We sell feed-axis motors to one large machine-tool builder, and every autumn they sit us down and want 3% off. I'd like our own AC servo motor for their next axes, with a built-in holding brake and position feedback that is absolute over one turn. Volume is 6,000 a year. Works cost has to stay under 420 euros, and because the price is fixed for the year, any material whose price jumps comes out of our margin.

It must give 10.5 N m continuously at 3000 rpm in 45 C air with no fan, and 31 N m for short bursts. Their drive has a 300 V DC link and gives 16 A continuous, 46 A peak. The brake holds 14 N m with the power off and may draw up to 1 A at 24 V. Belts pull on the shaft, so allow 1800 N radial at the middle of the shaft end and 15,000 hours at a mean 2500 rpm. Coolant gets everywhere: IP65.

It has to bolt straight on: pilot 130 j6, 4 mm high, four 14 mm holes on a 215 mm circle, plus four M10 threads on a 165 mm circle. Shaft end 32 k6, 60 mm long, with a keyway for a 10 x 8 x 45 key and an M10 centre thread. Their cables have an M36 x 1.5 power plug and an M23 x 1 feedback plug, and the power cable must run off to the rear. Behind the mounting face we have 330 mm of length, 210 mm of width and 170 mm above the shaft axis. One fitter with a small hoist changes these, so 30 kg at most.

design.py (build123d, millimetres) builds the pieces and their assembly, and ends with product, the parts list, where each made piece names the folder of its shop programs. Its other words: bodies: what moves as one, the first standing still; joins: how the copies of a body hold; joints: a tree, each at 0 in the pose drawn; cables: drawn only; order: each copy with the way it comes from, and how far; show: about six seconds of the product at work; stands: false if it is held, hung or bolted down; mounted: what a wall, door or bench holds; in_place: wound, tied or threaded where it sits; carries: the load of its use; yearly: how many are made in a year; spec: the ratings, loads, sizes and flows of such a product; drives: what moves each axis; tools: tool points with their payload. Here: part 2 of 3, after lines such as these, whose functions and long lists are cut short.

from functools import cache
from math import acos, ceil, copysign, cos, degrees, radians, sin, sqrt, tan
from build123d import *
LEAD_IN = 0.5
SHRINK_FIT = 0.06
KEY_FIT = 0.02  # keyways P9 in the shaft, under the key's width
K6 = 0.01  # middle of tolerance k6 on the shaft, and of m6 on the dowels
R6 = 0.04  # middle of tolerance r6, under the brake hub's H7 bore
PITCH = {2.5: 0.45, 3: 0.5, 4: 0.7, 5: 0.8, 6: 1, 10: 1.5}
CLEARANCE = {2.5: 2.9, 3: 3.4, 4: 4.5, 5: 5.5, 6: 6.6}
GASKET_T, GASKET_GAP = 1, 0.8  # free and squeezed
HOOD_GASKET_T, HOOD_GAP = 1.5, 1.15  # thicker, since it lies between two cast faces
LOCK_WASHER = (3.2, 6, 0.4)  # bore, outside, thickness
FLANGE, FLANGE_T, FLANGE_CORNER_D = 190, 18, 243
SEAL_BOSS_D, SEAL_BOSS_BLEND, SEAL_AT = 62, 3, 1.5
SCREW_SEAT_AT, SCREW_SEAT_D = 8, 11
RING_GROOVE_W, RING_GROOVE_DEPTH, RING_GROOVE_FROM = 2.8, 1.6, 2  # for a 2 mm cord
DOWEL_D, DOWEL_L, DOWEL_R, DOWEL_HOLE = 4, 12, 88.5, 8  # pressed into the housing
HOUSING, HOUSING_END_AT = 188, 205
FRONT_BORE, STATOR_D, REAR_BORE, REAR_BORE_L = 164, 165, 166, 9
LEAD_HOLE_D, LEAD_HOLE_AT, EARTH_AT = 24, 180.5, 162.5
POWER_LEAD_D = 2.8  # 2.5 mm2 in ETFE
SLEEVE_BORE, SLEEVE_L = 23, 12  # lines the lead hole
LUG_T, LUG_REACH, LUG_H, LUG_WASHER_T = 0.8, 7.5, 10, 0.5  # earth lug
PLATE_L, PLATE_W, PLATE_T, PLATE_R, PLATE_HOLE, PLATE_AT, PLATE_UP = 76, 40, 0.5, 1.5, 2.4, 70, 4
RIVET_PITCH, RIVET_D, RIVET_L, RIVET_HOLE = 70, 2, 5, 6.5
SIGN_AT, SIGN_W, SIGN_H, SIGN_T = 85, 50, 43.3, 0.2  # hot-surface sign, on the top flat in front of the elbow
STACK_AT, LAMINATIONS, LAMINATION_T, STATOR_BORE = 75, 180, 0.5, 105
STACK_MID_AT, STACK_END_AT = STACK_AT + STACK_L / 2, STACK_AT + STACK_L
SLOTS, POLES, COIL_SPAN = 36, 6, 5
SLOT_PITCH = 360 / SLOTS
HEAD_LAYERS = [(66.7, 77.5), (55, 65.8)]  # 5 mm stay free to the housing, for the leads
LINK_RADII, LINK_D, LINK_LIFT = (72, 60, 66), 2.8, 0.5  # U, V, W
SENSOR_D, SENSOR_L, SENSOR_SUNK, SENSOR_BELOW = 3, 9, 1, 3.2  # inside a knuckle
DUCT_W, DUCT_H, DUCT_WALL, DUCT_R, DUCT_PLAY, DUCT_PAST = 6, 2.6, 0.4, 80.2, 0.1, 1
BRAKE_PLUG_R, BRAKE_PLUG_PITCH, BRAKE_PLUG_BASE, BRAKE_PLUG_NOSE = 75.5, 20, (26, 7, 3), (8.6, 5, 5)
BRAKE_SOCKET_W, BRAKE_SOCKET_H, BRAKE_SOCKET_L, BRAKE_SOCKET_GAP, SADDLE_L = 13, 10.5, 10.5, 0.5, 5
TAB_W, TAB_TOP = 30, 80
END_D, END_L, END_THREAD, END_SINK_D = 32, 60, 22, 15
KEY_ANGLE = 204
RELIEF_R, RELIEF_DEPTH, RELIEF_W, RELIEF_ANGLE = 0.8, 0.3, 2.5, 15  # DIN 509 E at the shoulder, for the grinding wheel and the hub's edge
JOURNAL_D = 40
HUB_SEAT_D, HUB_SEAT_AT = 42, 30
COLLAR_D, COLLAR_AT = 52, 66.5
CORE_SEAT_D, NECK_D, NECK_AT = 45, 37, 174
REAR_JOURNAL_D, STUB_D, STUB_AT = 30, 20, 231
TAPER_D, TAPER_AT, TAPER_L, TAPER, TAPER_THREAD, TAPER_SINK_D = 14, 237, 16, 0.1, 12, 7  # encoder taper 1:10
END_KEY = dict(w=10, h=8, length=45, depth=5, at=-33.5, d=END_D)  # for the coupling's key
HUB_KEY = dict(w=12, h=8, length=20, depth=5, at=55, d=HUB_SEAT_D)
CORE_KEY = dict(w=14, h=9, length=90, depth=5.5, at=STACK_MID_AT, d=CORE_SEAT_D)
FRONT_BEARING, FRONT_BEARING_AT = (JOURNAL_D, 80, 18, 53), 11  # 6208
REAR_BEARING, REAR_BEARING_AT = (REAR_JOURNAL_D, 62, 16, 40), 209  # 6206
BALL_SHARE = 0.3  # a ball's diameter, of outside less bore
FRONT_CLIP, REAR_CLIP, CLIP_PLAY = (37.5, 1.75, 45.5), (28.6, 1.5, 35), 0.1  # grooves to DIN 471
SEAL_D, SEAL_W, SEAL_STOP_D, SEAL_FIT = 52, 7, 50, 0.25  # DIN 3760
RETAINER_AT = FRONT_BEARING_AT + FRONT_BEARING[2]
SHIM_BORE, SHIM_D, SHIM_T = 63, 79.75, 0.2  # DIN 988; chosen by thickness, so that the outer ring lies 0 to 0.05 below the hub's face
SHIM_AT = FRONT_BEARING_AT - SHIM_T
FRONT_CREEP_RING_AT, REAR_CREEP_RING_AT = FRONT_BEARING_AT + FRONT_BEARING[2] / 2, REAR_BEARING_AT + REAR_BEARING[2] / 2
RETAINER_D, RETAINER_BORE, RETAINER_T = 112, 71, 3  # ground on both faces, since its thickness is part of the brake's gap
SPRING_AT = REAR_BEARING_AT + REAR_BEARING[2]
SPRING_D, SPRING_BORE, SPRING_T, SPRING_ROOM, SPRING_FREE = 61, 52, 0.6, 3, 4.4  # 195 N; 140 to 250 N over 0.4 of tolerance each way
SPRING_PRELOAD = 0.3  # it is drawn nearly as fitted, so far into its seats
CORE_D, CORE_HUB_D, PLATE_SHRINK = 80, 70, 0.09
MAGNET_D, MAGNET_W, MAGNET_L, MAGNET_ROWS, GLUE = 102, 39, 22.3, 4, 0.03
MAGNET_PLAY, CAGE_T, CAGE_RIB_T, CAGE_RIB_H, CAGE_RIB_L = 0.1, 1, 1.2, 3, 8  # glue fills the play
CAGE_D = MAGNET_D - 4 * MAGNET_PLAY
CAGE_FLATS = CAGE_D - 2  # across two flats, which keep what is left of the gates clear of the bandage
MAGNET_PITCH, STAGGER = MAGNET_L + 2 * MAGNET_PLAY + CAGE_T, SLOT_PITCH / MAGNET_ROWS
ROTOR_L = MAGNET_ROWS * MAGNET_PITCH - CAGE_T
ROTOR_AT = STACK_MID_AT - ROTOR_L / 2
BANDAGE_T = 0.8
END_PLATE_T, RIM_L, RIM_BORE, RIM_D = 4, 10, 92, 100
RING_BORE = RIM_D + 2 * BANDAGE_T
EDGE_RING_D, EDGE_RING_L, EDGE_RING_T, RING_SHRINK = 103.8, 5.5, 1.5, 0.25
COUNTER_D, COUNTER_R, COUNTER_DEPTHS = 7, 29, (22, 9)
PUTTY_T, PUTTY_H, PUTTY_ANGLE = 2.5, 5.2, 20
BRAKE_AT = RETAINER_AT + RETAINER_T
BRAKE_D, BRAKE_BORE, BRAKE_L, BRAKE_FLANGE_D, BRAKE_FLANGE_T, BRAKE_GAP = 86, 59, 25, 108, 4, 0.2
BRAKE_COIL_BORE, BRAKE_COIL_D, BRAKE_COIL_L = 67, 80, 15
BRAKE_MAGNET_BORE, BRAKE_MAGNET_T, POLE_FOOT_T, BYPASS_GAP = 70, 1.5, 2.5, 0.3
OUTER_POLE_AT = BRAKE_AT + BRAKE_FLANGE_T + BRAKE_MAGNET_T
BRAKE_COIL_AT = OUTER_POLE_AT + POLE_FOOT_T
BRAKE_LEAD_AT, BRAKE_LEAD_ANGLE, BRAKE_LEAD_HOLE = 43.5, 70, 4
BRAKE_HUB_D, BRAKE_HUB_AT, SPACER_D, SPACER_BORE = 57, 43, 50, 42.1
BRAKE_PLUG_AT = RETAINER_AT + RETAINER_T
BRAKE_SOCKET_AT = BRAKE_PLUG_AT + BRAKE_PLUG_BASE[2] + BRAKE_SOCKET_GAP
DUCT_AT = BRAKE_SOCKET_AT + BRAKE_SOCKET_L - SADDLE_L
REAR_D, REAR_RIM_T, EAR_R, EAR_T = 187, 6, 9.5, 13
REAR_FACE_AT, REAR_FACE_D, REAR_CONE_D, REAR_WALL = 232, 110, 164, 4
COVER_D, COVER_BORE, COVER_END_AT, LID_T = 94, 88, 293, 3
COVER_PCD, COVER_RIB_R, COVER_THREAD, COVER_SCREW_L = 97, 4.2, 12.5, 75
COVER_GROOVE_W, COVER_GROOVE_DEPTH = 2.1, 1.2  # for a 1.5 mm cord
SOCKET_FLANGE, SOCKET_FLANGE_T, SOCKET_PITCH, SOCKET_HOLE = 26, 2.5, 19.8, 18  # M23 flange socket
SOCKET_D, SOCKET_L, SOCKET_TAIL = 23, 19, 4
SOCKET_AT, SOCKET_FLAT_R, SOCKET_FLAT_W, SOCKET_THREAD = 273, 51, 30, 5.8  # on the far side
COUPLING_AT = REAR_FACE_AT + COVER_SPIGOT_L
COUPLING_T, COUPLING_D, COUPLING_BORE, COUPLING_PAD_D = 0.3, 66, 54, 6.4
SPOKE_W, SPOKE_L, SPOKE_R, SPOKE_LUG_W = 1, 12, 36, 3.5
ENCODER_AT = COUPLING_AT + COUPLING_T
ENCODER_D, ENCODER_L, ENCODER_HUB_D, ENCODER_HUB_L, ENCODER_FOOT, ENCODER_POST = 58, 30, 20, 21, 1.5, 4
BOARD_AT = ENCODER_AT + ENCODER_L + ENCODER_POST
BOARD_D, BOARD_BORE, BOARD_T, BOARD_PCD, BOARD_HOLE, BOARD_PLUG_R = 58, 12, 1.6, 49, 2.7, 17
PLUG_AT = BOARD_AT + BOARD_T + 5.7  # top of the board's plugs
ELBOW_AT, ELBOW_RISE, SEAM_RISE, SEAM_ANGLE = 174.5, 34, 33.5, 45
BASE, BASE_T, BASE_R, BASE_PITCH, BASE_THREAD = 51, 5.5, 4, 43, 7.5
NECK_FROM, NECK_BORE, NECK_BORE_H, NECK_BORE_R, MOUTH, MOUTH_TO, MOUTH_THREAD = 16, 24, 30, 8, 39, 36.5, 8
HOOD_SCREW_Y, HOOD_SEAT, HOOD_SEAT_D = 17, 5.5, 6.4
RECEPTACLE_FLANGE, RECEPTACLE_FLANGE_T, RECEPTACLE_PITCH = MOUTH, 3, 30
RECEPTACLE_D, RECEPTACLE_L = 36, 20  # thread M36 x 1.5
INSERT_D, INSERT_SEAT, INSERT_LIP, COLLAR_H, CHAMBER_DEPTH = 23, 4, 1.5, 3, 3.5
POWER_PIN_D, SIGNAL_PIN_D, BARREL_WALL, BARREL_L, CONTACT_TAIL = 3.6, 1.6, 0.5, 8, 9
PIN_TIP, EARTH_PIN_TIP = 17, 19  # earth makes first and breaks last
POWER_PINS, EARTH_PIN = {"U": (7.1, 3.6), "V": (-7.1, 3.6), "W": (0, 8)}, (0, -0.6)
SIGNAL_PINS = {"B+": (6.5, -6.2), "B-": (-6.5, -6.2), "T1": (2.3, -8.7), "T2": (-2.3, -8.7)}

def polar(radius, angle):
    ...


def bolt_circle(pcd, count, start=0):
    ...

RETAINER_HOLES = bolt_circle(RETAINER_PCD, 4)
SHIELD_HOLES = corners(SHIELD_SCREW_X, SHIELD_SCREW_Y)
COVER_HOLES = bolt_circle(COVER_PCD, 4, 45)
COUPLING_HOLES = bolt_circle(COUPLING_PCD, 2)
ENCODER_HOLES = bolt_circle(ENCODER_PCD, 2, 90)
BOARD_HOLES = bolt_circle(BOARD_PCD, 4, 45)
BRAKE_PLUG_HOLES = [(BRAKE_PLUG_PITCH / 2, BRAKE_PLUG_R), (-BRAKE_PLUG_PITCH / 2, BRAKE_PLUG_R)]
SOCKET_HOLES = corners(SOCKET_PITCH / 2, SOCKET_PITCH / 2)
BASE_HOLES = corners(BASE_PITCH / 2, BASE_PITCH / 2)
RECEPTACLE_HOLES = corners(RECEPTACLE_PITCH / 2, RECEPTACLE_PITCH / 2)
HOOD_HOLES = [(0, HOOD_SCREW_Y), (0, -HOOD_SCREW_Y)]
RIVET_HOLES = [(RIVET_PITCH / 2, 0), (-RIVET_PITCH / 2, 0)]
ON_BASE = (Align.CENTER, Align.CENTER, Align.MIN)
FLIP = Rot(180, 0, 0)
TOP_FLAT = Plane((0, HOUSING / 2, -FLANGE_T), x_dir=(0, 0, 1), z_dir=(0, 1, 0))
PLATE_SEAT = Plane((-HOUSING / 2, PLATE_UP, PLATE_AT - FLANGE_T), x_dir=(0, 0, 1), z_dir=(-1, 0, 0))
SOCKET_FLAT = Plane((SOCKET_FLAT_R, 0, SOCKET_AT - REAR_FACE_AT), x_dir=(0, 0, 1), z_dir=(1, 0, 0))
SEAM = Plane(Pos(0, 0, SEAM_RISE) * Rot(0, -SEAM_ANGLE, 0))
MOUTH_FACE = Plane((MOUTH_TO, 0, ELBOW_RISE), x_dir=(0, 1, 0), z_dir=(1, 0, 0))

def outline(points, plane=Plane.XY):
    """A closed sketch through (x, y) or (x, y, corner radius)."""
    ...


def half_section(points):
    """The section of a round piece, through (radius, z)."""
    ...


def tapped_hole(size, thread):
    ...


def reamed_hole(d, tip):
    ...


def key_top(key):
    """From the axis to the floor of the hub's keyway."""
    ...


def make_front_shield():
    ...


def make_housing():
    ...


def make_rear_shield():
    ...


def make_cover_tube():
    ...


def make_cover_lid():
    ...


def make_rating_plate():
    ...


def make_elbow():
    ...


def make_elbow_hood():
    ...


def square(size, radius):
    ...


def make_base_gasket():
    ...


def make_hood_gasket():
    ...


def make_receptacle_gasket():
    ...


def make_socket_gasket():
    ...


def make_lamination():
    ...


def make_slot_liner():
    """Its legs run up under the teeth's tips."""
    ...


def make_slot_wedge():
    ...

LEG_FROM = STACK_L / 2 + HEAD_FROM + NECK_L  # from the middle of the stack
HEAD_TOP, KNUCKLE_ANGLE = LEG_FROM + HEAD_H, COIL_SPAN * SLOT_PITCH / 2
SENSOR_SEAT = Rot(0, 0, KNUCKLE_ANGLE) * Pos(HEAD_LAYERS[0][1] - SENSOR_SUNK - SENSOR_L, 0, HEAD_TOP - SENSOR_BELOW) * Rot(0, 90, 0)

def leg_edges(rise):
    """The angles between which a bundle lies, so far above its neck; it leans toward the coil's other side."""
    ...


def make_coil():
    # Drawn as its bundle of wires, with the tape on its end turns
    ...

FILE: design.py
def make_phase_winding(link_r):
    """Six coils in series, every second one reversed; sleeved links join them behind the rear knuckles."""
    with BuildPart() as winding:
        with PolarLocations(0, POLES):
            add(make_coil())
        with BuildSketch(Plane.XY.offset(HEAD_TOP - 1)):
            with PolarLocations(link_r, POLES, KNUCKLE_ANGLE):
                Rectangle(LINK_D - 0.4, LINK_D - 0.4)
        extrude(amount=1 + LINK_LIFT + LINK_D / 2)
        with BuildSketch(Plane(Rot(0, 0, KNUCKLE_ANGLE - 2) * Plane.XZ.location)):
            with Locations((link_r, HEAD_TOP + LINK_LIFT)):
                Rectangle(LINK_D, LINK_D, align=(Align.CENTER, Align.MIN))
        revolve(axis=Axis.Z, revolution_arc=364 - 360 / POLES)
        with Locations(SENSOR_SEAT):
            Cylinder(SENSOR_D / 2 + GLUE, SENSOR_L + 2 * SENSOR_SUNK, align=ON_BASE, mode=Mode.SUBTRACT)
    return winding.part


def make_thermistor():
    return make_pin(SENSOR_D, SENSOR_L)


def make_lead_duct():
    with BuildPart() as duct:
        with BuildSketch():
            RectangleRounded(DUCT_W, DUCT_H, 1)
            RectangleRounded(DUCT_W - 2 * DUCT_WALL, DUCT_H - 2 * DUCT_WALL, 1 - DUCT_WALL, mode=Mode.SUBTRACT)
        extrude(amount=STACK_END_AT + DUCT_PAST - DUCT_AT)
    return duct.part


# ---------------------------------------------------------------- Rotor

CORE_AT, CORE_L = ROTOR_AT - END_PLATE_T, ROTOR_L + 2 * END_PLATE_T
SHAFT_END_AT = TAPER_AT + TAPER_L
# Circlip grooves: diameter, from, to. The front one runs on under the bearing, and its ring is chosen by thickness,
# in steps of 0.05, so that inner ring, spacer and brake hub stand against the collar without play
CLIP_GROOVES = [(FRONT_CLIP[0], FRONT_BEARING_AT - FRONT_CLIP[1], FRONT_BEARING_AT + CLIP_PLAY),
                (REAR_CLIP[0], SPRING_AT, SPRING_AT + REAR_CLIP[1] + CLIP_PLAY)]


def end_relief(stock=0):
    """The undercut, from the shaft end's seat to the shoulder."""
    seat, floor, slope = (END_D + K6) / 2, END_D / 2 - RELIEF_DEPTH, tan(radians(RELIEF_ANGLE))
    return [(seat + stock, -RELIEF_W - stock / slope), (floor, (seat - floor) / slope - RELIEF_W), (floor, 0, RELIEF_R)]


def shaft_front(stock=0):
    """The shaft's outside from its drive end to the collar; stock stays on the seats that are ground."""
    end, journal, seat = (d / 2 + stock for d in (END_D + K6, JOURNAL_D + K6, HUB_SEAT_D + R6))
    return [(end - 1, -END_L), (end, 1 - END_L), *end_relief(stock), (journal - 0.6, 0), (journal, 1.5), (journal, HUB_SEAT_AT),
            (seat, HUB_SEAT_AT + 2), (seat, COLLAR_AT), (COLLAR_D / 2 - LEAD_IN, COLLAR_AT), (COLLAR_D / 2, COLLAR_AT + LEAD_IN)]


def shaft_rear(stock=0):
    """The shaft's outside from its encoder end to the collar."""
    journal, seat = (REAR_JOURNAL_D + K6) / 2 + stock, (CORE_SEAT_D + SHRINK_FIT) / 2 + stock
    tip = (TAPER_D - TAPER * TAPER_L) / 2 + stock
    return [(tip - LEAD_IN, SHAFT_END_AT), (tip + TAPER * LEAD_IN / 2, SHAFT_END_AT - LEAD_IN), (TAPER_D / 2 + stock, TAPER_AT),
            (STUB_D / 2 - LEAD_IN, TAPER_AT), (STUB_D / 2, TAPER_AT - LEAD_IN), (STUB_D / 2, STUB_AT),
            (journal - 1, STUB_AT), (journal, STUB_AT - 1), (journal, REAR_BEARING_AT), (NECK_D / 2, REAR_BEARING_AT),
            (NECK_D / 2, NECK_AT), (seat - 0.6, NECK_AT), (seat, NECK_AT - 2), (seat, CORE_AT),
            (COLLAR_D / 2 - LEAD_IN, CORE_AT), (COLLAR_D / 2, CORE_AT - LEAD_IN)]


def key_seat(key):
    """The floor of a keyway in the shaft; x runs along the shaft."""
    return Plane((key["d"] / 2 - key["depth"], 0, key["at"]), x_dir=(0, 0, 1), z_dir=(1, 0, 0))


def make_shaft():
    with BuildPart() as shaft:
        revolve(half_section([(0, -END_L), *shaft_front(), *shaft_rear()[::-1], (0, SHAFT_END_AT)]), Axis.Z)
        for d, near, far in CLIP_GROOVES:
            revolve(half_section([(d / 2, near), (d, near), (d, far), (d / 2, far)]), Axis.Z, mode=Mode.SUBTRACT)
        for key in (END_KEY, HUB_KEY, CORE_KEY):
            with BuildSketch(key_seat(key)):
                SlotOverall(key["length"], key["w"] - KEY_FIT)
            extrude(amount=key["h"], mode=Mode.SUBTRACT)
        with Locations(Pos(0, 0, -END_L) * FLIP):
            add(tapped_hole(10, END_THREAD), mode=Mode.SUBTRACT)
            CounterSinkHole(10 / 2, END_SINK_D / 2, END_THREAD / 2, 60)
        with Locations((0, 0, SHAFT_END_AT)):
            add(tapped_hole(5, TAPER_THREAD), mode=Mode.SUBTRACT)
            CounterSinkHole(5 / 2, TAPER_SINK_D / 2, TAPER_THREAD / 2, 60)
    return shaft.part


def core_outside():
    """One end of the core, from the hub's face to the outside."""
    hub = (CORE_HUB_D + PLATE_SHRINK) / 2
    return [(hub - LEAD_IN, 0), (hub, LEAD_IN), (hub, END_PLATE_T), (CORE_D / 2, END_PLATE_T)]


CORE_ENDS = [Plane(FLIP), Plane.XY.offset(CORE_L)]


def make_rotor_core():
    bore = CORE_SEAT_D / 2
    end = [(bore, 1), (bore + 1, 0), *core_outside()]
    with BuildPart() as core:
        revolve(half_section([*end, *[(r, CORE_L - z) for r, z in end[::-1]]]), Axis.Z)
        Box(key_top(CORE_KEY), CORE_KEY["w"], CORE_L, align=(Align.MIN, Align.CENTER, Align.MIN), mode=Mode.SUBTRACT)
        for face, depth in zip(CORE_ENDS, COUNTER_DEPTHS):
            with Locations(face.location * Pos(-COUNTER_R, 0)):
                add(reamed_hole(COUNTER_D, depth), mode=Mode.SUBTRACT)
    return core.part


def cage_ribs():
    """Six vees, whose arms lie along the flanks of the magnets; x runs through the middle of a magnet."""
    beside = MAGNET_W / 2 + MAGNET_PLAY + CAGE_RIB_T / 2
    root = beside / tan(radians(180 / POLES))
    with BuildSketch() as ribs:
        with PolarLocations(0, POLES):
            with Locations((root + CAGE_RIB_L / 2, beside), (root + CAGE_RIB_L / 2, -beside)):
                SlotCenterToCenter(CAGE_RIB_L, CAGE_RIB_T)
    return ribs.sketch


def make_magnet_cage():
    """Lies between two rows of magnets: its ribs space each row, and turn the one against the other."""
    with BuildPart() as cage:
        with BuildSketch():
            Circle(CAGE_D / 2)
            Rectangle(CAGE_FLATS, 2 * CAGE_D, mode=Mode.INTERSECT)
        extrude(amount=CAGE_T)
        extrude(cage_ribs(), CAGE_RIB_H, dir=(0, 0, -1))
        extrude(cage_ribs().moved(Pos(0, 0, CAGE_T) * Rot(0, 0, STAGGER)), CAGE_RIB_H, dir=(0, 0, 1))
        Hole(CORE_D / 2 + MAGNET_PLAY)
    return cage.part


def make_balance_weight():
    """A dab of putty in the corner of an end plate's rim."""
    r = RIM_BORE / 2
    with BuildPart() as dab:
        revolve(half_section([(r - PUTTY_T, 0), (r, 0, 1), (r, PUTTY_H), (r - PUTTY_T, PUTTY_H, 2)]), Axis.Z, revolution_arc=PUTTY_ANGLE)
    return dab.part


def make_magnet():
    with BuildPart() as magnet:
        with BuildSketch():
            Circle(MAGNET_D / 2)
            Circle(CORE_D / 2 + GLUE, mode=Mode.SUBTRACT)
            Rectangle(MAGNET_D, MAGNET_W, align=(Align.MIN, Align.CENTER), mode=Mode.INTERSECT)
        extrude(amount=MAGNET_L)
    return magnet.part


def bandage_bed():
    """The end plate's outside under the bandage: it steps down to the rim."""
    return [(MAGNET_D / 2, 0), (MAGNET_D / 2, END_PLATE_T / 2), (RIM_D / 2, END_PLATE_T), (RIM_D / 2, RIM_L)]


def make_end_plate():
    bore = CORE_HUB_D / 2
    with BuildPart() as plate:
        revolve(half_section([(bore + LEAD_IN, 0), *bandage_bed(), (RIM_BORE / 2, RIM_L), (RIM_BORE / 2, END_PLATE_T, 1),
                              (bore, END_PLATE_T), (bore, LEAD_IN)]), Axis.Z)
    return plate.part


def make_bandage():
    end = [(r, ROTOR_L / 2 + z) for r, z in bandage_bed()[1:]]
    inside = [*[(r, -z) for r, z in end[::-1]], *end]
    with BuildPart() as bandage:
        revolve(half_section([*inside, *[(r + BANDAGE_T, z) for r, z in inside[::-1]]]), Axis.Z)
    return bandage.part


def edge_ring_bore():
    r = (RING_BORE - RING_SHRINK) / 2
    return [(r + 0.3, EDGE_RING_L), (r, EDGE_RING_L - 1), (r, 0), (RIM_BORE / 2 + 1, 0), (RIM_BORE / 2 + 1, -EDGE_RING_T)]


def make_edge_ring():
    with BuildPart() as ring:
        revolve(half_section([*edge_ring_bore(), (EDGE_RING_D / 2, -EDGE_RING_T), (EDGE_RING_D / 2, EDGE_RING_L)]), Axis.Z)
    return ring.part


def make_ring(bore, d, length, edge=0):
    with BuildPart() as ring:
        Cylinder(d / 2, length, align=ON_BASE)
        Hole(bore / 2)
        if edge:
            chamfer(ring.edges().filter_by(GeomType.CIRCLE), edge)
    return ring.part


def make_brake_spacer():
    return make_ring(SPACER_BORE, SPACER_D, BRAKE_HUB_AT - RETAINER_AT, LEAD_IN)


def retainer_outline():
    """A disc, and a tab that carries the brake's plug."""
    with BuildSketch() as sketch:
        Circle(RETAINER_D / 2)
        RectangleRounded(TAB_W, TAB_TOP, 3, align=(Align.CENTER, Align.MIN))
        fillet([v for v in sketch.vertices() if abs(Vector(v).length - RETAINER_D / 2) < 0.01 and v.Y > 1], 3)
    return sketch.sketch


def make_bearing_retainer():
    with BuildPart() as retainer:
        extrude(retainer_outline(), RETAINER_T, dir=(0, 0, 1))
        Hole(RETAINER_BORE / 2)
        with Locations(RETAINER_HOLES):
            Hole(CLEARANCE[5] / 2)
        with Locations(BRAKE_PLUG_HOLES):
            Hole(3 / 2)
    return retainer.part


def coupling_outline():
    """The ring, and two parallel spokes that lead to the pads on the rear shield."""
    with BuildSketch() as sketch:
        with Locations(COUPLING_HOLES[0]):
            Circle(COUPLING_PAD_D / 2)
        with Locations((SPOKE_R, 0)):
            Rectangle(SPOKE_W, SPOKE_L, align=(Align.CENTER, Align.MIN))
        with Locations((0, SPOKE_L)):
            Rectangle(SPOKE_R + SPOKE_W / 2, SPOKE_LUG_W, align=Align.MIN)
        mirror(about=Plane.YZ)
        Circle(COUPLING_D / 2)
        fillet([v for v in sketch.vertices() if v.Y > 1], 0.5)
    return sketch.sketch


def coupling_window():
    """The ring's bore, less two spokes, square to the outer pair, that lead to the pads on the encoder."""
    with BuildSketch() as sketch:
        Circle(COUPLING_BORE / 2)
        with Locations(ENCODER_HOLES):
            Circle(COUPLING_PAD_D / 2, mode=Mode.SUBTRACT)
            Rectangle(COUPLING_BORE / 2, SPOKE_W, align=(Align.MIN, Align.CENTER), mode=Mode.SUBTRACT)
        fillet([v for v in sketch.vertices() if abs(v.Y) > 1], 0.5)
    return sketch.sketch


def make_encoder_coupling():
    """A flat spring, stiff about the axis; its spokes bend to the shaft's run-out and growth."""
    with BuildPart() as coupling:
        extrude(coupling_outline(), COUPLING_T, dir=(0, 0, 1))
        extrude(coupling_window(), COUPLING_T, mode=Mode.SUBTRACT)
        with Locations(COUPLING_HOLES + ENCODER_HOLES):
            Hole(CLEARANCE[3] / 2)
    return coupling.part


def make_feedback_board():
    with BuildPart() as board:
        Cylinder(BOARD_D / 2, BOARD_T, align=ON_BASE)
        Hole(BOARD_BORE / 2)
        with Locations(BOARD_HOLES):
            Hole(BOARD_HOLE / 2)
    return board.part


# ---------------------------------------------------------------- Bought parts

def make_inner_ring(bore, d, width, shoulder):
    with BuildPart() as ring:
        add(make_ring(bore, shoulder, width, LEAD_IN))
        with Locations((0, 0, width / 2)):
            Torus((bore + d) / 4, BALL_SHARE * (d - bore) / 2 + 0.02, mode=Mode.SUBTRACT)
    return ring.part


def make_outer_ring(bore, d, width, shoulder):
    # With both shields, and the row of balls as one ring
    r, lip, land = d / 2, shoulder / 2 + 0.05, d / 2 - (shoulder - bore) / 2
    half = [(land, 1.8), (lip, 1.8), (lip, 0.6), (land, 0.6), (land, 0), (r - 1, 0), (r, 1)]
    with BuildPart() as ring:
        revolve(half_section([*half[1:], *[(x, width - z) for x, z in half[::-1]], half[0]]), Axis.Z)
        with Locations((0, 0, width / 2)):
            Torus((bore + d) / 4, BALL_SHARE * (d - bore) / 2)
    return ring.part


def make_circlip(groove, thickness, d, lugs=True):
    with BuildPart() as clip:
        with BuildSketch():
            Circle(d / 2)
            if lugs:
                with Locations([polar(d / 2 - 0.8, a) for a in (11, -11)]):
                    Circle(2.6)
                    Circle(1.1, mode=Mode.SUBTRACT)
            Circle(groove / 2, mode=Mode.SUBTRACT)
            Rectangle(d, 2, align=(Align.MIN, Align.CENTER), mode=Mode.SUBTRACT)
        extrude(amount=thickness)
    return clip.part


def make_wave_spring():
    rise = (SPRING_ROOM + SPRING_PRELOAD - SPRING_T) / 2
    edges = [Edge.make_spline([Vector(*polar(d / 2, a), rise * (1 + cos(radians(4 * a)))) for a in range(0, 360, 15)], periodic=True)
             for d in (SPRING_BORE, SPRING_D)]
    with BuildPart() as spring:
        add(Solid.extrude(Face.make_surface_from_curves(*edges), (0, 0, SPRING_T)))
    return spring.part


def make_shaft_seal():
    r, lip = (SEAL_D + SEAL_FIT) / 2, JOURNAL_D / 2
    with BuildPart() as seal:
        revolve(half_section([(r, 0), (r, SEAL_W - LEAD_IN), (r - LEAD_IN, SEAL_W), (lip + 1, SEAL_W), (lip, 1.8), (lip + 0.8, 0.6),
                              (lip + 2.4, 0.6), (lip + 2.4, SEAL_W - 2), (r - 1.8, SEAL_W - 2), (r - 1.8, 0)]), Axis.Z)
        with Locations((0, 0, 2)):
            Torus(lip + 2.6, 0.8)
    return seal.part


def make_key(key):
    with BuildPart() as part:
        with BuildSketch():
            SlotOverall(key["length"], key["w"])
        extrude(amount=key["h"])
        chamfer(part.edges().filter_by(Plane.XY), 0.4)
    return part.part


def make_brake_body():
    """Flange and inner pole."""
    pole, bore, pilot = BRAKE_COIL_BORE / 2, BRAKE_BORE / 2, RETAINER_BORE / 2 - 0.1
    with BuildPart() as body:
        revolve(half_section([(bore, -2), (pilot - LEAD_IN, -2), (pilot, LEAD_IN - 2), (pilot, 0), (BRAKE_FLANGE_D / 2, 0),
                              (BRAKE_FLANGE_D / 2, BRAKE_FLANGE_T), (pole, BRAKE_FLANGE_T), (pole, BRAKE_L), (bore, BRAKE_L)]), Axis.Z)
        with Locations(RETAINER_HOLES):
            Hole(CLEARANCE[5] / 2)
    return body.part


def make_brake_outer_pole():
    """A pot whose foot stands on the magnet, and stops short of the inner pole by the bypass gap."""
    r, foot, length = BRAKE_D / 2, BRAKE_COIL_BORE / 2 + BYPASS_GAP, BRAKE_AT + BRAKE_L - OUTER_POLE_AT
    with BuildPart() as pole:
        revolve(half_section([(foot, 0), (r, 0), (r, length), (BRAKE_COIL_D / 2, length), (BRAKE_COIL_D / 2, POLE_FOOT_T), (foot, POLE_FOOT_T)]), Axis.Z)
        with Locations(Rot(0, 0, BRAKE_LEAD_ANGLE) * Pos(r, 0, BRAKE_LEAD_AT - OUTER_POLE_AT) * Rot(0, 90, 0)):
            Hole(BRAKE_LEAD_HOLE / 2, 5)
    return pole.part


def make_brake_magnet():
    return make_ring(BRAKE_MAGNET_BORE, BRAKE_D, BRAKE_MAGNET_T)


def make_brake_coil():
    return make_ring(BRAKE_COIL_BORE + 2 * GLUE, BRAKE_COIL_D - 2 * GLUE, BRAKE_COIL_L)


def plug_nose(play):
    """The section of the plug's nose; one cut corner keys it."""
    x, y = BRAKE_PLUG_NOSE[0] / 2 + play, BRAKE_PLUG_NOSE[1] / 2 + play
    return outline([(-x, -y), (x - 1.5, -y), (x, 1.5 - y), (x, y), (-x, y)])


def make_brake_plug():
    # Its two contacts, and those of the socket, are left out
    base_t = BRAKE_PLUG_BASE[2]
    with BuildPart() as plug:
        with BuildSketch():
            RectangleRounded(*BRAKE_PLUG_BASE[:2], 2)
            with Locations([(x, 0) for x, _ in BRAKE_PLUG_HOLES]):
                Circle(CLEARANCE[3] / 2, mode=Mode.SUBTRACT)
        extrude(amount=base_t)
        extrude(plug_nose(0), base_t + BRAKE_PLUG_NOSE[2], dir=(0, 0, 1))
        chamfer(plug.edges().group_by(Axis.Z)[-1], LEAD_IN)
    return plug.part


def make_brake_socket():
    """A funnel takes the plug; its back is laced to a front knuckle, and a saddle sits on the end of the duct."""
    top = DUCT_R + DUCT_H / 2 - BRAKE_PLUG_R
    with BuildPart() as socket:
        with BuildSketch():
            with Locations((0, top)):
                RectangleRounded(BRAKE_SOCKET_W, BRAKE_SOCKET_H, 1, align=(Align.CENTER, Align.MAX))
        extrude(amount=BRAKE_SOCKET_L)
        extrude(plug_nose(0.05), BRAKE_PLUG_NOSE[2] - BRAKE_SOCKET_GAP, dir=(0, 0, 1), mode=Mode.SUBTRACT)
        chamfer(socket.faces().sort_by(Axis.Z)[0].inner_wires()[0].edges(), 1)
        with BuildSketch(Plane.XY.offset(BRAKE_SOCKET_L)):
            with Locations((0, top - DUCT_H - GLUE)):
                RectangleRounded(DUCT_W + 2 * GLUE, 2 * DUCT_H, 1, align=(Align.CENTER, Align.MIN))
        extrude(amount=-SADDLE_L, mode=Mode.SUBTRACT)
    return socket.part


def make_brake_armature():
    """Hub, flat spring and armature disc, riveted together."""
    r, hub, bore = BRAKE_D / 2, BRAKE_HUB_D / 2, HUB_SEAT_D / 2
    face, length = BRAKE_AT + BRAKE_L + BRAKE_GAP - BRAKE_HUB_AT, COLLAR_AT - BRAKE_HUB_AT
    with BuildPart() as armature:
        revolve(half_section([(bore, 0), (hub, 0), (hub, face), (r, face), (r, face + 4.5), (r - 4, face + 4.5), (r - 4, face + 5.5),
                              (r - 1, face + 5.5), (r - 1, length - 1), (hub, length - 1), (hub, length),
                              (bore + LEAD_IN, length), (bore, length - LEAD_IN)]), Axis.Z)
        Box(key_top(HUB_KEY), HUB_KEY["w"], length, align=(Align.MIN, Align.CENTER, Align.MIN), mode=Mode.SUBTRACT)
    return armature.part


def make_encoder_body():
    with BuildPart() as body:
        with Locations((0, 0, ENCODER_FOOT)):
            Cylinder(ENCODER_D / 2, ENCODER_L - ENCODER_FOOT, align=ON_BASE)
        chamfer(body.edges().filter_by(GeomType.CIRCLE), 1)
        Hole(ENCODER_HUB_D / 2 + 0.05)
        with Locations(ENCODER_HOLES):
            Cylinder(3.5, ENCODER_FOOT, align=ON_BASE)
            Hole(3 / 2, 7)
        with Locations([Pos(x, y, ENCODER_L + ENCODER_POST) * FLIP for x, y in BOARD_HOLES]):
            Cylinder(2.5, ENCODER_POST, align=ON_BASE)
            Hole(2.5 / 2, 6)
    return body.part


def make_encoder_hub():
    mouth, depth = TAPER_D - TAPER * (ENCODER_AT - TAPER_AT), TAPER_L
    with BuildPart() as hub:
        revolve(half_section([(mouth / 2, 0), (ENCODER_HUB_D / 2, 0), (ENCODER_HUB_D / 2, ENCODER_L), (5, ENCODER_L), (5, ENCODER_HUB_L),
                              (CLEARANCE[5] / 2, ENCODER_HUB_L), (CLEARANCE[5] / 2, depth), ((mouth - TAPER * depth) / 2, depth)]), Axis.Z)
    return hub.part


def make_power_receptacle():
    floor = INSERT_SEAT
    with BuildPart() as receptacle:
        extrude(outline(square(RECEPTACLE_FLANGE, 3)), RECEPTACLE_FLANGE_T)
        Cylinder(RECEPTACLE_D / 2, RECEPTACLE_L, align=ON_BASE)
        chamfer(receptacle.edges().group_by(Axis.Z)[-1], 1)
        Hole(INSERT_D / 2)
        with Locations((0, 0, floor)):
            Cylinder(RECEPTACLE_D / 2 - 2.5, RECEPTACLE_L, align=ON_BASE, mode=Mode.SUBTRACT)
            # The key that clocks the plug
            with Locations((0, RECEPTACLE_D / 2 - 3)):
                Box(2.5, 2, RECEPTACLE_L - floor - 2, align=ON_BASE)
        with Locations(RECEPTACLE_HOLES):
            Hole(CLEARANCE[3] / 2)
    return receptacle.part


def make_contact_insert():
    back, face, seat = -CONTACT_TAIL - CHAMBER_DEPTH, INSERT_SEAT + INSERT_LIP, (INSERT_D + SHRINK_FIT) / 2
    tail, lip = INSERT_D / 2 - 0.2, INSERT_D / 2 + 2
    with BuildPart() as insert:
        revolve(half_section([(0, back), (tail - 0.3, back), (tail, back + 0.3), (tail, -1), (seat, 0), (seat, INSERT_SEAT),
                              (lip, INSERT_SEAT), (lip, face), (0, face)]), Axis.Z)
        for pins, d in (([*POWER_PINS.values(), EARTH_PIN], POWER_PIN_D), (SIGNAL_PINS.values(), SIGNAL_PIN_D)):
            with Locations([(x, y, face) for x, y in pins]):
                Cylinder(d / 2 + 0.8, COLLAR_H, align=ON_BASE)
                Hole(d / 2)
            with Locations([(x, y, back) for x, y in pins]):
                Cylinder(d / 2 + BARREL_WALL + 0.1, CHAMBER_DEPTH + BARREL_L, align=ON_BASE, mode=Mode.SUBTRACT)
    return insert.part


def make_contact(d, tip=PIN_TIP):
    """A pin that is tight in the insert; its crimp barrel is the stop."""
    with BuildPart() as contact:
        add(make_pin(d + SHRINK_FIT, CONTACT_TAIL + tip))
        Cylinder(d / 2 + BARREL_WALL, BARREL_L, align=ON_BASE)
    return contact.part


def make_feedback_socket():
    with BuildPart() as socket:
        extrude(outline(square(SOCKET_FLANGE, 3)), SOCKET_FLANGE_T)
        Cylinder(SOCKET_D / 2, SOCKET_L, align=ON_BASE)
        chamfer(socket.edges().group_by(Axis.Z)[-1], 0.6)
        Cylinder(SOCKET_HOLE / 2 - 0.2, 2 * SOCKET_TAIL)
        with Locations((0, 0, SOCKET_L - 11)):
            Cylinder(SOCKET_D / 2 - 1.8, SOCKET_L, align=ON_BASE, mode=Mode.SUBTRACT)
            with Locations(bolt_circle(13, 9, 30) + bolt_circle(5.5, 3, 90)):
                Cylinder(0.5, 7, align=ON_BASE)
            with Locations((0, SOCKET_D / 2 - 2)):
                Box(2, 1.6, 9, align=ON_BASE)
        with Locations(SOCKET_HOLES):
            Hole(CLEARANCE[2.5] / 2)
    return socket.part


def make_earth_lug():
    """A ring lug bent up at a right angle."""
    with BuildPart() as lug:
        Cylinder(4, LUG_T, align=ON_BASE)
        Box(4, LUG_REACH, LUG_T, align=(Align.CENTER, Align.MIN, Align.MIN))
        with Locations((0, LUG_REACH)):
            Cylinder(2.6, LUG_H, align=ON_BASE)
        Hole(4.3 / 2)
    return lug.part


@cache
def make_cap_screw(size, length):
    head, socket = {2.5: (4.5, 2), 3: (5.5, 2.5), 4: (7, 3), 5: (8.5, 4), 6: (10, 5)}[size]
    with BuildPart() as screw:
        revolve(half_section([(0, -length), (0.4 * size, -length), (size / 2, 0.1 * size - length), (size / 2, 0), (head / 2, 0),
                              (head / 2, 0.9 * size), (0.45 * head, size), (0, size)]), Axis.Z)
        with BuildSketch(Plane.XY.offset(size)):
            RegularPolygon(socket / 2, 6, major_radius=False)
        extrude(amount=-0.55 * size, mode=Mode.SUBTRACT)
    return screw.part


def make_cover_screw():
    with BuildPart() as screw:
        revolve(half_section([(0, -COVER_SCREW_L), (1.6, -COVER_SCREW_L), (2, 0.4 - COVER_SCREW_L), (2, 0), (4, 0), (4, 2.2, 1.2), (1.8, 3.1, 3), (0, 3.1)]), Axis.Z)
        with BuildSketch(Plane.XY.offset(3.1)):
            Rectangle(4.4, 1)
            Rectangle(1, 4.4)
        extrude(amount=-2, mode=Mode.SUBTRACT)
    return screw.part


def make_pin(d, length):
    with BuildPart() as pin:
        Cylinder(d / 2, length, align=ON_BASE)
        chamfer(pin.edges().filter_by(GeomType.CIRCLE), 0.4)
    return pin.part


def make_drive_rivet():
    with BuildPart() as rivet:
        revolve(half_section([(0, -RIVET_L), (RIVET_D / 2 - 0.3, -RIVET_L), (RIVET_D / 2 + 0.02, 1 - RIVET_L), (RIVET_D / 2 + 0.02, 0),
                              (1.8, 0), (1.8, 1.3, 1.2), (0, 1.3)]), Axis.Z)
    return rivet.part


def make_hot_surface_sign():
    """A triangle, upright to someone at the near side."""
    with BuildPart() as sign:
        extrude(outline([(SIGN_W / 2, -SIGN_H / 2, 3), (0, SIGN_H / 2, 3), (-SIGN_W / 2, -SIGN_H / 2, 3)]), SIGN_T)
    return sign.part


def make_o_ring(bore, cord):
    with BuildPart() as ring:
        Torus((bore + cord) / 2, cord / 2)
    return ring.part


# ---------------------------------------------------------------- Places

AXIS_H = FLANGE / 2
MOTOR = Pos(0, 0, AXIS_H) * Plane.YZ.location
ROTOR = MOTOR * Rot(0, 0, KEY_ANGLE)


def fixed(station, spot=(0, 0), turn=0):
    return MOTOR * Pos(*spot, station) * Rot(0, 0, turn)

def turning(station, spot=(0, 0), turn=0):
    return ROTOR * Pos(*spot, station) * Rot(0, 0, turn)


SLOT_ANGLES = [(k + 0.5) * SLOT_PITCH for k in range(SLOTS)]
PHASE_ANGLES = [SLOT_ANGLES[k] for k in (2, 6, 4)]  # first coils at 0, 120 and 60 electrical degrees; W is connected in reverse, which makes 240
# The coils on which each phase's lead and its star link end: the first and the last of its six, and for W the other way round
LAST_COIL = -360 / POLES
LINE_COILS = [angle + turn for angle, turn in zip(PHASE_ANGLES, (0, 0, LAST_COIL))]
STAR_COILS = [angle + turn for angle, turn in zip(PHASE_ANGLES, (LAST_COIL, LAST_COIL, 0))]
SLOT_PHASES = [1, 0, 0, 2, 2, 1]  # the phase in each slot of one pole
PHASES = [fixed(STACK_MID_AT, turn=angle) for angle in PHASE_ANGLES]
# The rows of magnets are staggered through one slot pitch, against cogging
MAGNET_PLACES = [turning(ROTOR_AT + row * MAGNET_PITCH + MAGNET_PLAY, turn=pole * 360 / POLES + row * STAGGER)
                 for row in range(MAGNET_ROWS) for pole in range(POLES)]
CAGE_PLACES = [turning(ROTOR_AT + (row + 1) * MAGNET_PITCH - CAGE_T, turn=row * STAGGER) for row in range(MAGNET_ROWS - 1)]
TOP = fixed(FLANGE_T) * TOP_FLAT.location
PLATE = fixed(FLANGE_T) * PLATE_SEAT.location
ELBOW = TOP * Pos(ELBOW_AT, 0, GASKET_GAP)
HOOD = ELBOW * SEAM.location
RECEPTACLE = ELBOW * MOUTH_FACE.location * Pos(0, 0, GASKET_GAP)
SOCKET = fixed(REAR_FACE_AT) * SOCKET_FLAT.location * Pos(0, 0, GASKET_GAP)
UNDER = Pos(0, 0, -(GASKET_GAP + GASKET_T) / 2)  # a gasket, from the piece that squeezes it
GROOVE_MID, COVER_GROOVE_MID = RING_GROOVE_FROM + RING_GROOVE_W / 2, RING_GROOVE_FROM + COVER_GROOVE_W / 2
# The ten screws of the elbow: where their toothed washers lie
BASE_SEATS = [ELBOW * Pos(*p, BASE_T) for p in BASE_HOLES]
RECEPTACLE_SEATS = [RECEPTACLE * Pos(*p, RECEPTACLE_FLANGE_T) for p in RECEPTACLE_HOLES]
HOOD_SEATS = [HOOD * Pos(*p, HOOD_SEAT) for p in HOOD_HOLES]
ON_WASHER = Pos(0, 0, LOCK_WASHER[2])

if __name__ == "__main__":
    lamination, liner, wedge, magnet = make_lamination(), make_slot_liner(), make_slot_wedge(), make_magnet()
    end_plate, edge_ring, cage, dab = make_end_plate(), make_edge_ring(), make_magnet_cage(), make_balance_weight()
    thermistor, lock_washer = make_thermistor(), make_ring(*LOCK_WASHER)
    dowel, rivet, cover_o_ring = make_pin(DOWEL_D + K6, DOWEL_L), make_drive_rivet(), make_o_ring(85, 1.5)
    cover_screw, power_pin, signal_pin = make_cover_screw(), make_contact(POWER_PIN_D), make_contact(SIGNAL_PIN_D)
    rotor_ends = [turning(ROTOR_AT) * FLIP, turning(ROTOR_AT + ROTOR_L)]
    assembly = Compound(children=[
        fixed(FLANGE_T) * make_housing(),  # Housing-1
        fixed(0) * make_front_shield(),  # Front shield-1
        fixed(HOUSING_END_AT) * make_rear_shield(),  # Rear shield-1
        fixed(REAR_FACE_AT) * make_cover_tube(),  # Cover tube-1
        fixed(COVER_END_AT) * make_cover_lid(),  # Cover lid-1
        ELBOW * make_elbow(),  # Elbow-1
        HOOD * make_elbow_hood(),  # Elbow hood-1
        PLATE * make_rating_plate(),  # Rating plate-1
        *[fixed(STACK_AT + k * LAMINATION_T) * lamination for k in range(LAMINATIONS)],  # Stator lamination
        *[fixed(STACK_MID_AT, turn=a) * liner for a in SLOT_ANGLES],  # Slot liner
        *[fixed(STACK_MID_AT, turn=a) * wedge for a in SLOT_ANGLES],  # Slot wedge
        PHASES[0] * make_phase_winding(LINK_RADII[0]),  # Stator winding U-1
        PHASES[1] * make_phase_winding(LINK_RADII[1]),  # Stator winding V-1
        PHASES[2] * make_phase_winding(LINK_RADII[2]),  # Stator winding W-1
        *[phase * SENSOR_SEAT * thermistor for phase in PHASES],  # Thermistor
        fixed(DUCT_AT, (0, DUCT_R)) * make_lead_duct(),  # Lead duct-1
        fixed(BRAKE_SOCKET_AT, (0, BRAKE_PLUG_R)) * make_brake_socket(),  # Brake socket-1
        turning(0) * make_shaft(),  # Shaft-1
        ROTOR * key_seat(HUB_KEY).location * make_key(HUB_KEY),  # Brake key-1
        ROTOR * key_seat(CORE_KEY).location * make_key(CORE_KEY),  # Core key-1
        turning(CORE_AT) * make_rotor_core(),  # Rotor core-1
        *[place * magnet for place in MAGNET_PLACES],  # Rotor magnet
        *[place * cage for place in CAGE_PLACES],  # Magnet cage
        *[end * end_plate for end in rotor_ends],  # End plate
        *[end * Pos(0, 0, RIM_L) * FLIP * edge_ring for end in rotor_ends],  # Edge ring
        turning(STACK_MID_AT) * make_bandage(),  # Rotor bandage-1
        *[end * Pos(0, 0, END_PLATE_T) * Rot(0, 0, -PUTTY_ANGLE / 2) * dab for end in rotor_ends],  # Balance weight
        turning(FRONT_BEARING_AT) * make_inner_ring(*FRONT_BEARING),  # Front bearing inner-1
        fixed(FRONT_BEARING_AT) * make_outer_ring(*FRONT_BEARING),  # Front bearing outer-1
        fixed(SHIM_AT) * make_ring(SHIM_BORE, SHIM_D, SHIM_T),  # Bearing shim-1
        turning(REAR_BEARING_AT) * make_inner_ring(*REAR_BEARING),  # Rear bearing inner-1
        fixed(REAR_BEARING_AT) * make_outer_ring(*REAR_BEARING),  # Rear bearing outer-1
        turning(FRONT_BEARING_AT - FRONT_CLIP[1]) * make_circlip(*FRONT_CLIP, lugs=False),  # Front circlip-1
        turning(SPRING_AT) * make_circlip(*REAR_CLIP),  # Rear circlip-1
        fixed(SPRING_AT - SPRING_PRELOAD / 2) * make_wave_spring(),  # Wave spring-1
        fixed(SEAL_AT) * make_shaft_seal(),  # Shaft seal-1
        fixed(RETAINER_AT) * make_bearing_retainer(),  # Bearing retainer-1
        fixed(BRAKE_AT) * make_brake_body(),  # Brake body-1
        fixed(BRAKE_AT + BRAKE_FLANGE_T) * make_brake_magnet(),  # Brake ring magnet-1
        fixed(OUTER_POLE_AT) * make_brake_outer_pole(),  # Brake outer pole-1
        fixed(BRAKE_COIL_AT) * make_brake_coil(),  # Brake coil-1
        fixed(BRAKE_PLUG_AT, (0, BRAKE_PLUG_R)) * make_brake_plug(),  # Brake plug-1
        turning(BRAKE_HUB_AT) * make_brake_armature(),  # Brake armature-1
        turning(RETAINER_AT) * make_brake_spacer(),  # Brake spacer-1
        fixed(COUPLING_AT) * make_encoder_coupling(),  # Encoder coupling-1
        fixed(ENCODER_AT) * make_encoder_body(),  # Encoder body-1
        turning(ENCODER_AT) * make_encoder_hub(),  # Encoder hub-1
        fixed(BOARD_AT) * make_feedback_board(),  # Feedback board-1
        RECEPTACLE * make_power_receptacle(),  # Power receptacle-1
        RECEPTACLE * make_contact_insert(),  # Contact insert-1
        *[RECEPTACLE * Pos(*p, -CONTACT_TAIL) * power_pin for p in POWER_PINS.values()],  # Power contact
        RECEPTACLE * Pos(*EARTH_PIN, -CONTACT_TAIL) * make_contact(POWER_PIN_D, EARTH_PIN_TIP),  # Earth contact-1
        *[RECEPTACLE * Pos(*p, -CONTACT_TAIL) * signal_pin for p in SIGNAL_PINS.values()],  # Signal contact
        SOCKET * make_feedback_socket(),  # Feedback socket-1
        TOP * Pos(EARTH_AT, 0) * make_earth_lug(),  # Earth lug-1
        TOP * Pos(EARTH_AT, 0, LUG_T) * make_ring(4.3, 9, LUG_WASHER_T),  # Earth washer-1
        TOP * Pos(LEAD_HOLE_AT, 0, (STATOR_D - HOUSING) / 2) * make_ring(SLEEVE_BORE, LEAD_HOLE_D - 2 * GLUE, SLEEVE_L),  # Lead sleeve-1
        ELBOW * UNDER * make_base_gasket(),  # Base gasket-1
        HOOD * Pos(0, 0, (HOOD_GAP - HOOD_GASKET_T) / 2) * make_hood_gasket(),  # Hood gasket-1
        RECEPTACLE * UNDER * make_receptacle_gasket(),  # Receptacle gasket-1
        SOCKET * UNDER * make_socket_gasket(),  # Socket gasket-1
        fixed(FLANGE_T + GROOVE_MID) * make_o_ring(160, 2),  # Front O-ring-1
        fixed(HOUSING_END_AT - GROOVE_MID) * make_o_ring(162, 2),  # Rear O-ring-1
        fixed(REAR_CREEP_RING_AT) * make_o_ring(REAR_BEARING[1], 1.5),  # Bearing O-ring-1
        fixed(FRONT_CREEP_RING_AT) * make_o_ring(FRONT_BEARING[1], 1.5),  # Front bearing O-ring-1
        *[fixed(at) * cover_o_ring for at in (REAR_FACE_AT + COVER_GROOVE_MID, COVER_END_AT - COVER_GROOVE_MID)],  # Cover O-ring
        *[fixed(at - DOWEL_L / 2, (DOWEL_R, 0)) * dowel for at in (FLANGE_T, HOUSING_END_AT)],  # Dowel
        *[fixed(SCREW_SEAT_AT, p) * FLIP * make_cap_screw(6, 25) for p in SHIELD_HOLES],  # Shield screw
        *[fixed(HOUSING_END_AT + EAR_T, p) * make_cap_screw(6, 25) for p in SHIELD_HOLES],  # Shield screw
        *[fixed(BRAKE_AT + BRAKE_FLANGE_T, p) * make_cap_screw(5, 25) for p in RETAINER_HOLES],  # Brake screw
        *[fixed(BRAKE_PLUG_AT + BRAKE_PLUG_BASE[2], p) * make_cap_screw(3, 8) for p in BRAKE_PLUG_HOLES],  # Plug screw
        *[fixed(COVER_END_AT + LID_T, p) * cover_screw for p in COVER_HOLES],  # Cover screw
        *[fixed(ENCODER_AT, p) * make_cap_screw(3, 6) for p in COUPLING_HOLES],  # Coupling screw
        *[fixed(COUPLING_AT, p) * FLIP * make_cap_screw(3, 6) for p in ENCODER_HOLES],  # Coupling screw
        turning(ENCODER_AT + ENCODER_HUB_L) * make_cap_screw(5, 16),  # Encoder screw-1
        *[fixed(BOARD_AT + BOARD_T, p) * make_cap_screw(2.5, 6) for p in BOARD_HOLES],  # Board screw
        *[SOCKET * Pos(*p, SOCKET_FLANGE_T) * make_cap_screw(2.5, 8) for p in SOCKET_HOLES],  # Socket screw
        *[seat * lock_washer for seat in BASE_SEATS + RECEPTACLE_SEATS + HOOD_SEATS],  # Lock washer
        *[seat * ON_WASHER * make_cap_screw(3, 12) for seat in BASE_SEATS],  # Elbow screw
        *[seat * ON_WASHER * make_cap_screw(3, 10) for seat in RECEPTACLE_SEATS],  # Receptacle screw
        *[seat * ON_WASHER * make_cap_screw(3, 12) for seat in HOOD_SEATS],  # Hood screw
        TOP * Pos(EARTH_AT, 0, LUG_T + LUG_WASHER_T) * make_cap_screw(4, 10),  # Earth screw-1
        *[PLATE * Pos(*p, PLATE_T) * rivet for p in RIVET_HOLES],  # Drive rivet
        TOP * Pos(SIGN_AT, 0) * make_hot_surface_sign(),  # Hot-surface sign-1
    ])


# ---------------------------------------------------------------- Product

FRONT, REAR, UP, DOWN, NEAR, FAR = [-1, 0, 0], [1, 0, 0], [0, 0, 1], [0, 0, -1], [0, -1, 0], [0, 1, 0]
PAINT = "#5d5961 paint"


def copies(name, count, first=1):
    return [f"{name}-{k}" for k in range(first, first + count)]


def made(folder, material, finish, **more):
    return {"folder": folder, "material": material, "finish": finish, **more}


def bought(name, material, finish, grams, **more):
    return {"bought": name, "material": material, "finish": finish, "grams": grams, **more}


def screw(size):
    return {"bought": f"ISO4762 {size}", "finish": "blackened steel"}


def threads(size, spots, start, end):
    return [{"male": False, "d": size, "pitch": PITCH[size], "from": [*p, start], "to": [*p, end]} for p in spots]


def put(what, way, travel):
    return {"put": what if isinstance(what, list) else [what], "from": list(way), "travel": travel}


def lead(d, colour, *points):
    """A wire through (station, y, height over the axis, direction)."""
    return {"d": d, "finish": f"{colour} plastic", "through": [["stator", [x, y, AXIS_H + z], way] for x, y, z, way in points]}


def round_head(station, radius, start, end):
    """Points of a lead that is laced round the rear end turns, between two angles."""
    count = ceil(abs(end - start) / 20)
    angles = [start + k * (end - start) / count for k in range(count + 1)]
    return [(station, *polar(radius, a), [0, *polar(1, a + copysign(90, end - start))]) for a in angles]


def to_pin(x, y, pin, radius, bow=0, aside=0):
    """The end of a lead that rises at x, y in the elbow, and bends to its contact. A bow under the hood is the slack that lets the receptacle be drawn off."""
    across, up = pin
    z = HOUSING / 2 + GASKET_GAP + ELBOW_RISE + up
    tail = ELBOW_AT + MOUTH_TO + GASKET_GAP - CONTACT_TAIL
    if bow:
        top = z - up + bow
        bends = [(x, y, HOUSING / 2, UP), (x - bow, y + aside, top - radius, UP), (x - bow + radius, y + aside, top, REAR)]
    else:
        bends = [(x, y, z - radius, UP), (x + radius, y, z, REAR)]
    return [*bends, (tail - CHAMBER_DEPTH, across, z, REAR), (tail, across, z, REAR)]


def phase_lead(phase, station, y, pin, colour):
    """From the outer leg of the phase's line coil round the end turns, in the gap to the housing, and up through the lead hole."""
    root = LINE_COILS[phase] + sum(leg_edges(station - STACK_MID_AT - LEG_FROM)) / 2
    radius, bend = HEAD_LAYERS[0][1] + POWER_LEAD_D / 2, 11
    laced = round_head(station, radius, root, degrees(acos((y + bend) / radius)))
    return lead(POWER_LEAD_D, colour, *laced, (station, y, radius + bend, UP), *to_pin(station, y, POWER_PINS[pin], bend - 1, bow=9, aside=POWER_PINS[pin][0] - y))


def brake_tail(side, colour):
    """From the coil to the plug on the retainer's tab; it is too short to reach anything that turns."""
    (y, z), out = polar(BRAKE_COIL_D / 2, BRAKE_LEAD_ANGLE - 1.1 * side), [0, *polar(1, BRAKE_LEAD_ANGLE)]
    return lead(1.4, colour, (BRAKE_LEAD_AT, y, z, out), (BRAKE_LEAD_AT, y + 5 * out[1], z + 5 * out[2], out),
                (BRAKE_PLUG_AT + BRAKE_PLUG_BASE[2] / 2, 2 * side, BRAKE_PLUG_R - BRAKE_PLUG_BASE[1] / 2, UP))


def brake_lead(side, pin, colour):
    """From the socket through the duct to the receptacle."""
    y, end, bend = 1.2 * side, STACK_END_AT + DUCT_PAST, 6
    return lead(1.4, colour, (DUCT_AT, y, DUCT_R, REAR), (end, y, DUCT_R, REAR), (end + bend, y, DUCT_R + bend, UP),
                *to_pin(end + bend, y, SIGNAL_PINS[pin], 8, bow=5, aside=9 * side))


SENSOR_AT, SENSOR_R = STACK_MID_AT + HEAD_TOP - SENSOR_BELOW, HEAD_LAYERS[0][1] - SENSOR_SUNK
SENSOR_BEND = 3.5


def sensor_root(phase, side):
    """Where a lead leaves a thermistor: its place, and the angle at which it has turned to run round the end turns."""
    angle = PHASE_ANGLES[phase] + KNUCKLE_ANGLE
    return (SENSOR_AT, *polar(SENSOR_R, angle + 0.5 * side), [0, *polar(1, angle)]), angle + 3 * side


def sensor_link(first, second):
    (start, a), ((*end, out), b) = sensor_root(first, 1), sensor_root(second, -1)
    return lead(1, "white", start, *round_head(SENSOR_AT, SENSOR_R + SENSOR_BEND, a, b), (*end, [-v for v in out]))


def sensor_leads():
    """The three thermistors are in series: T1, U, W, V, T2. That of V lies under the lead hole."""
    (u, angle), (v, _), x = sensor_root(0, 0), sensor_root(1, 1), SENSOR_AT - 2
    first = lead(1, "yellow", u, *round_head(x, SENSOR_R + SENSOR_BEND, angle + 4, 84), (x, 3, SENSOR_R + 9, UP), *to_pin(x, 3, SIGNAL_PINS["T1"], 5, bow=7, aside=-2))
    last = lead(1, "yellow", v, *to_pin(x, -3, SIGNAL_PINS["T2"], 5, bow=7))
    return [first, sensor_link(0, 2), sensor_link(2, 1), last]


def star_link(first, second):
    """Joins the star ends of two phases on top of their links, through the gaps in the links' rings."""
    x = STACK_MID_AT + HEAD_TOP + LINK_LIFT + LINK_D + 1.2
    (r0, a0), (r1, a1) = [(LINK_RADII[phase], STAR_COILS[phase] + KNUCKLE_ANGLE) for phase in (first, second)]
    way = [(r0 + (r1 - r0) * k / 4, a0 + (a1 - a0) * k / 4) for k in range(5)]
    return lead(2.6, "brown", *[(x, *polar(r, a), [0, *polar(1, a + 90)]) for r, a in way])


def harness_core(y, z, d, colour):
    """Supply, return or the bundle of signal pairs, from the board's plug to the feedback socket."""
    # The signal wires are drawn as one, and without their plug's housing
    return lead(d, colour, (PLUG_AT, y, BOARD_PLUG_R, REAR), (PLUG_AT + 9 - y / 2, 10, BOARD_PLUG_R, FAR),
                (SOCKET_AT, SOCKET_FLAT_R + GASKET_GAP - SOCKET_TAIL, z, FAR))


def encoder_core(y, d, colour):
    """The same from the board's other plug, round its edge into the encoder."""
    bend = 8
    low = -ENCODER_D / 2 - bend
    return lead(d, colour, (PLUG_AT, y, -BOARD_PLUG_R, REAR), (PLUG_AT + 10, y, (low - BOARD_PLUG_R) / 2, DOWN), (PLUG_AT, y, low, FRONT),
                (BOARD_AT - 4, y, low, FRONT), (BOARD_AT - 4 - bend, y, -sqrt(ENCODER_D ** 2 / 4 - y ** 2), UP))


STACK = copies("Stator lamination", LAMINATIONS)
WINDINGS = [f"Stator winding {phase}-1" for phase in "UVW"]
MAGNETS = copies("Rotor magnet", POLES * MAGNET_ROWS)
CAGES, SENSORS = copies("Magnet cage", MAGNET_ROWS - 1), copies("Thermistor", 3)
CONTACTS = copies("Power contact", 3) + ["Earth contact-1"] + copies("Signal contact", 4)
KEY_WAY = Plane(ROTOR).x_dir


def magnet_row(row):
    """The cage behind a row slides on, and the row's magnets drop in between its ribs."""
    magnets = list(zip(MAGNETS, MAGNET_PLACES))[row * POLES:(row + 1) * POLES]
    return [put(cage, REAR, 170) for cage in CAGES[row:row + 1]] + [put(name, Plane(place).x_dir, 30) for name, place in magnets]


product = {
    "name": "AC servo motor, frame 112, with holding brake and absolute encoder",
    "yearly": 6000,
    "pieces": {
        "Housing": made("housing", "aluminium 6063-T6", PAINT),
        "Front shield": made("front_shield", "aluminium A380", "aluminium"),  # its rim is painted like the housing
        "Rear shield": made("rear_shield", "aluminium A380", PAINT),
        "Cover tube": made("cover_tube", "aluminium 6063-T6", PAINT),
        "Cover lid": made("cover_lid", "aluminium A380", PAINT),
        "Elbow": made("elbow", "aluminium A380", PAINT),
        "Elbow hood": made("elbow_hood", "aluminium A380", PAINT),
        "Rating plate": made("rating_plate", "aluminium 5052-H32", "aluminium"),
        "Stator lamination": made("lamination", "electrical steel M400-50A", "steel"),
        "Slot liner": made("slot_liner", "PET", "white plastic"),
        "Slot wedge": made("slot_wedge", "PET", "white plastic"),
        "Shaft": made("shaft", "steel C45", "steel"),
        "Rotor core": made("rotor_core", "structural steel S355", "steel"),
        "Magnet cage": made("magnet_cage", "PBT-GF30", "black plastic"),
        "End plate": made("end_plate", "aluminium 6061-T6", "aluminium"),
        "Edge ring": made("edge_ring", "aluminium 7075-T6", "aluminium"),
        "Bearing retainer": made("bearing_retainer", "steel DC01", "zinc steel"),
        "Brake spacer": made("brake_spacer", "steel C45", "steel"),
        "Encoder coupling": made("encoder_coupling", "stainless spring steel 301", "stainless steel"),
        "Feedback board": made("feedback_board", "FR4", "green plastic"),
        "Base gasket": made("base_gasket", "rubber FKM", "black rubber"),
        "Hood gasket": made("hood_gasket", "rubber FKM", "black rubber"),
        "Receptacle gasket": made("receptacle_gasket", "rubber FKM", "black rubber"),
        "Socket gasket": made("socket_gasket", "rubber FKM", "black rubber"),
        # 18 turns a coil of four 1.06 mm wires in hand, 49% of the lined slot: 108 turns and 0.201 ohm in each phase, 0.87 N m/A and 158 V at 3000 rpm when cold.
        # 10.5 N m at 3000 rpm with warm magnets takes 14.9 A. Losses: copper 183 W, iron 43 W, bearings and seal 45 W, brake coil 15 W.
        # On its flange in air of 45 C, at 0.19 K/W, these 286 W give 99 C on the housing and 113 C in the winding.
        # The thermistors trip at 130 C, with 111 C on the housing: under the limits of insulation, encoder and board.
        **{f"Stator winding {phase}": bought(f"enamelled copper wire 1.06 class F, 162 m, wound as phase {phase}, end turns in aramid tape, impregnated",
                                             "copper", "copper", 1320) for phase in "UVW"},
        "Thermistor": bought("PTC winding thermistor DIN 44082, 130 C, one of a set of three", "resin", "blue plastic", 0.1),
        "Lead duct": bought(f"flat glass-epoxy insulating tube {DUCT_W} x {DUCT_H} x {DUCT_WALL}, class F", "glass fibre", "#d8c9a0 plastic", 1.3),
        "Rotor magnet": bought("ferrite arc magnet Y40 (0.45 T, 340 kA/m) R51 x R40 x 39 x 22.3", "ferrite", "#3a3a3c plastic", 49),
        "Rotor bandage": bought("aramid roving in epoxy resin", "aramid", "#c9a93c plastic", 38),
        "Brake key": bought("parallel key DIN 6885 A 12x8x20", "steel C45", "steel", 13),
        "Core key": bought("parallel key DIN 6885 A 14x9x90", "steel C45", "steel", 85),
        "Balance weight": bought("two-part epoxy balancing putty, class F", "resin", "blue plastic", 0.5),
        "Front bearing inner": bought("ball bearing 6208-2Z C3 40x80x18, polyurea grease for 160 C", "bearing steel 100Cr6", "steel", 120),
        "Front bearing outer": bought("ball bearing 6208-2Z C3 40x80x18, polyurea grease for 160 C", "bearing steel 100Cr6", "steel", 250),
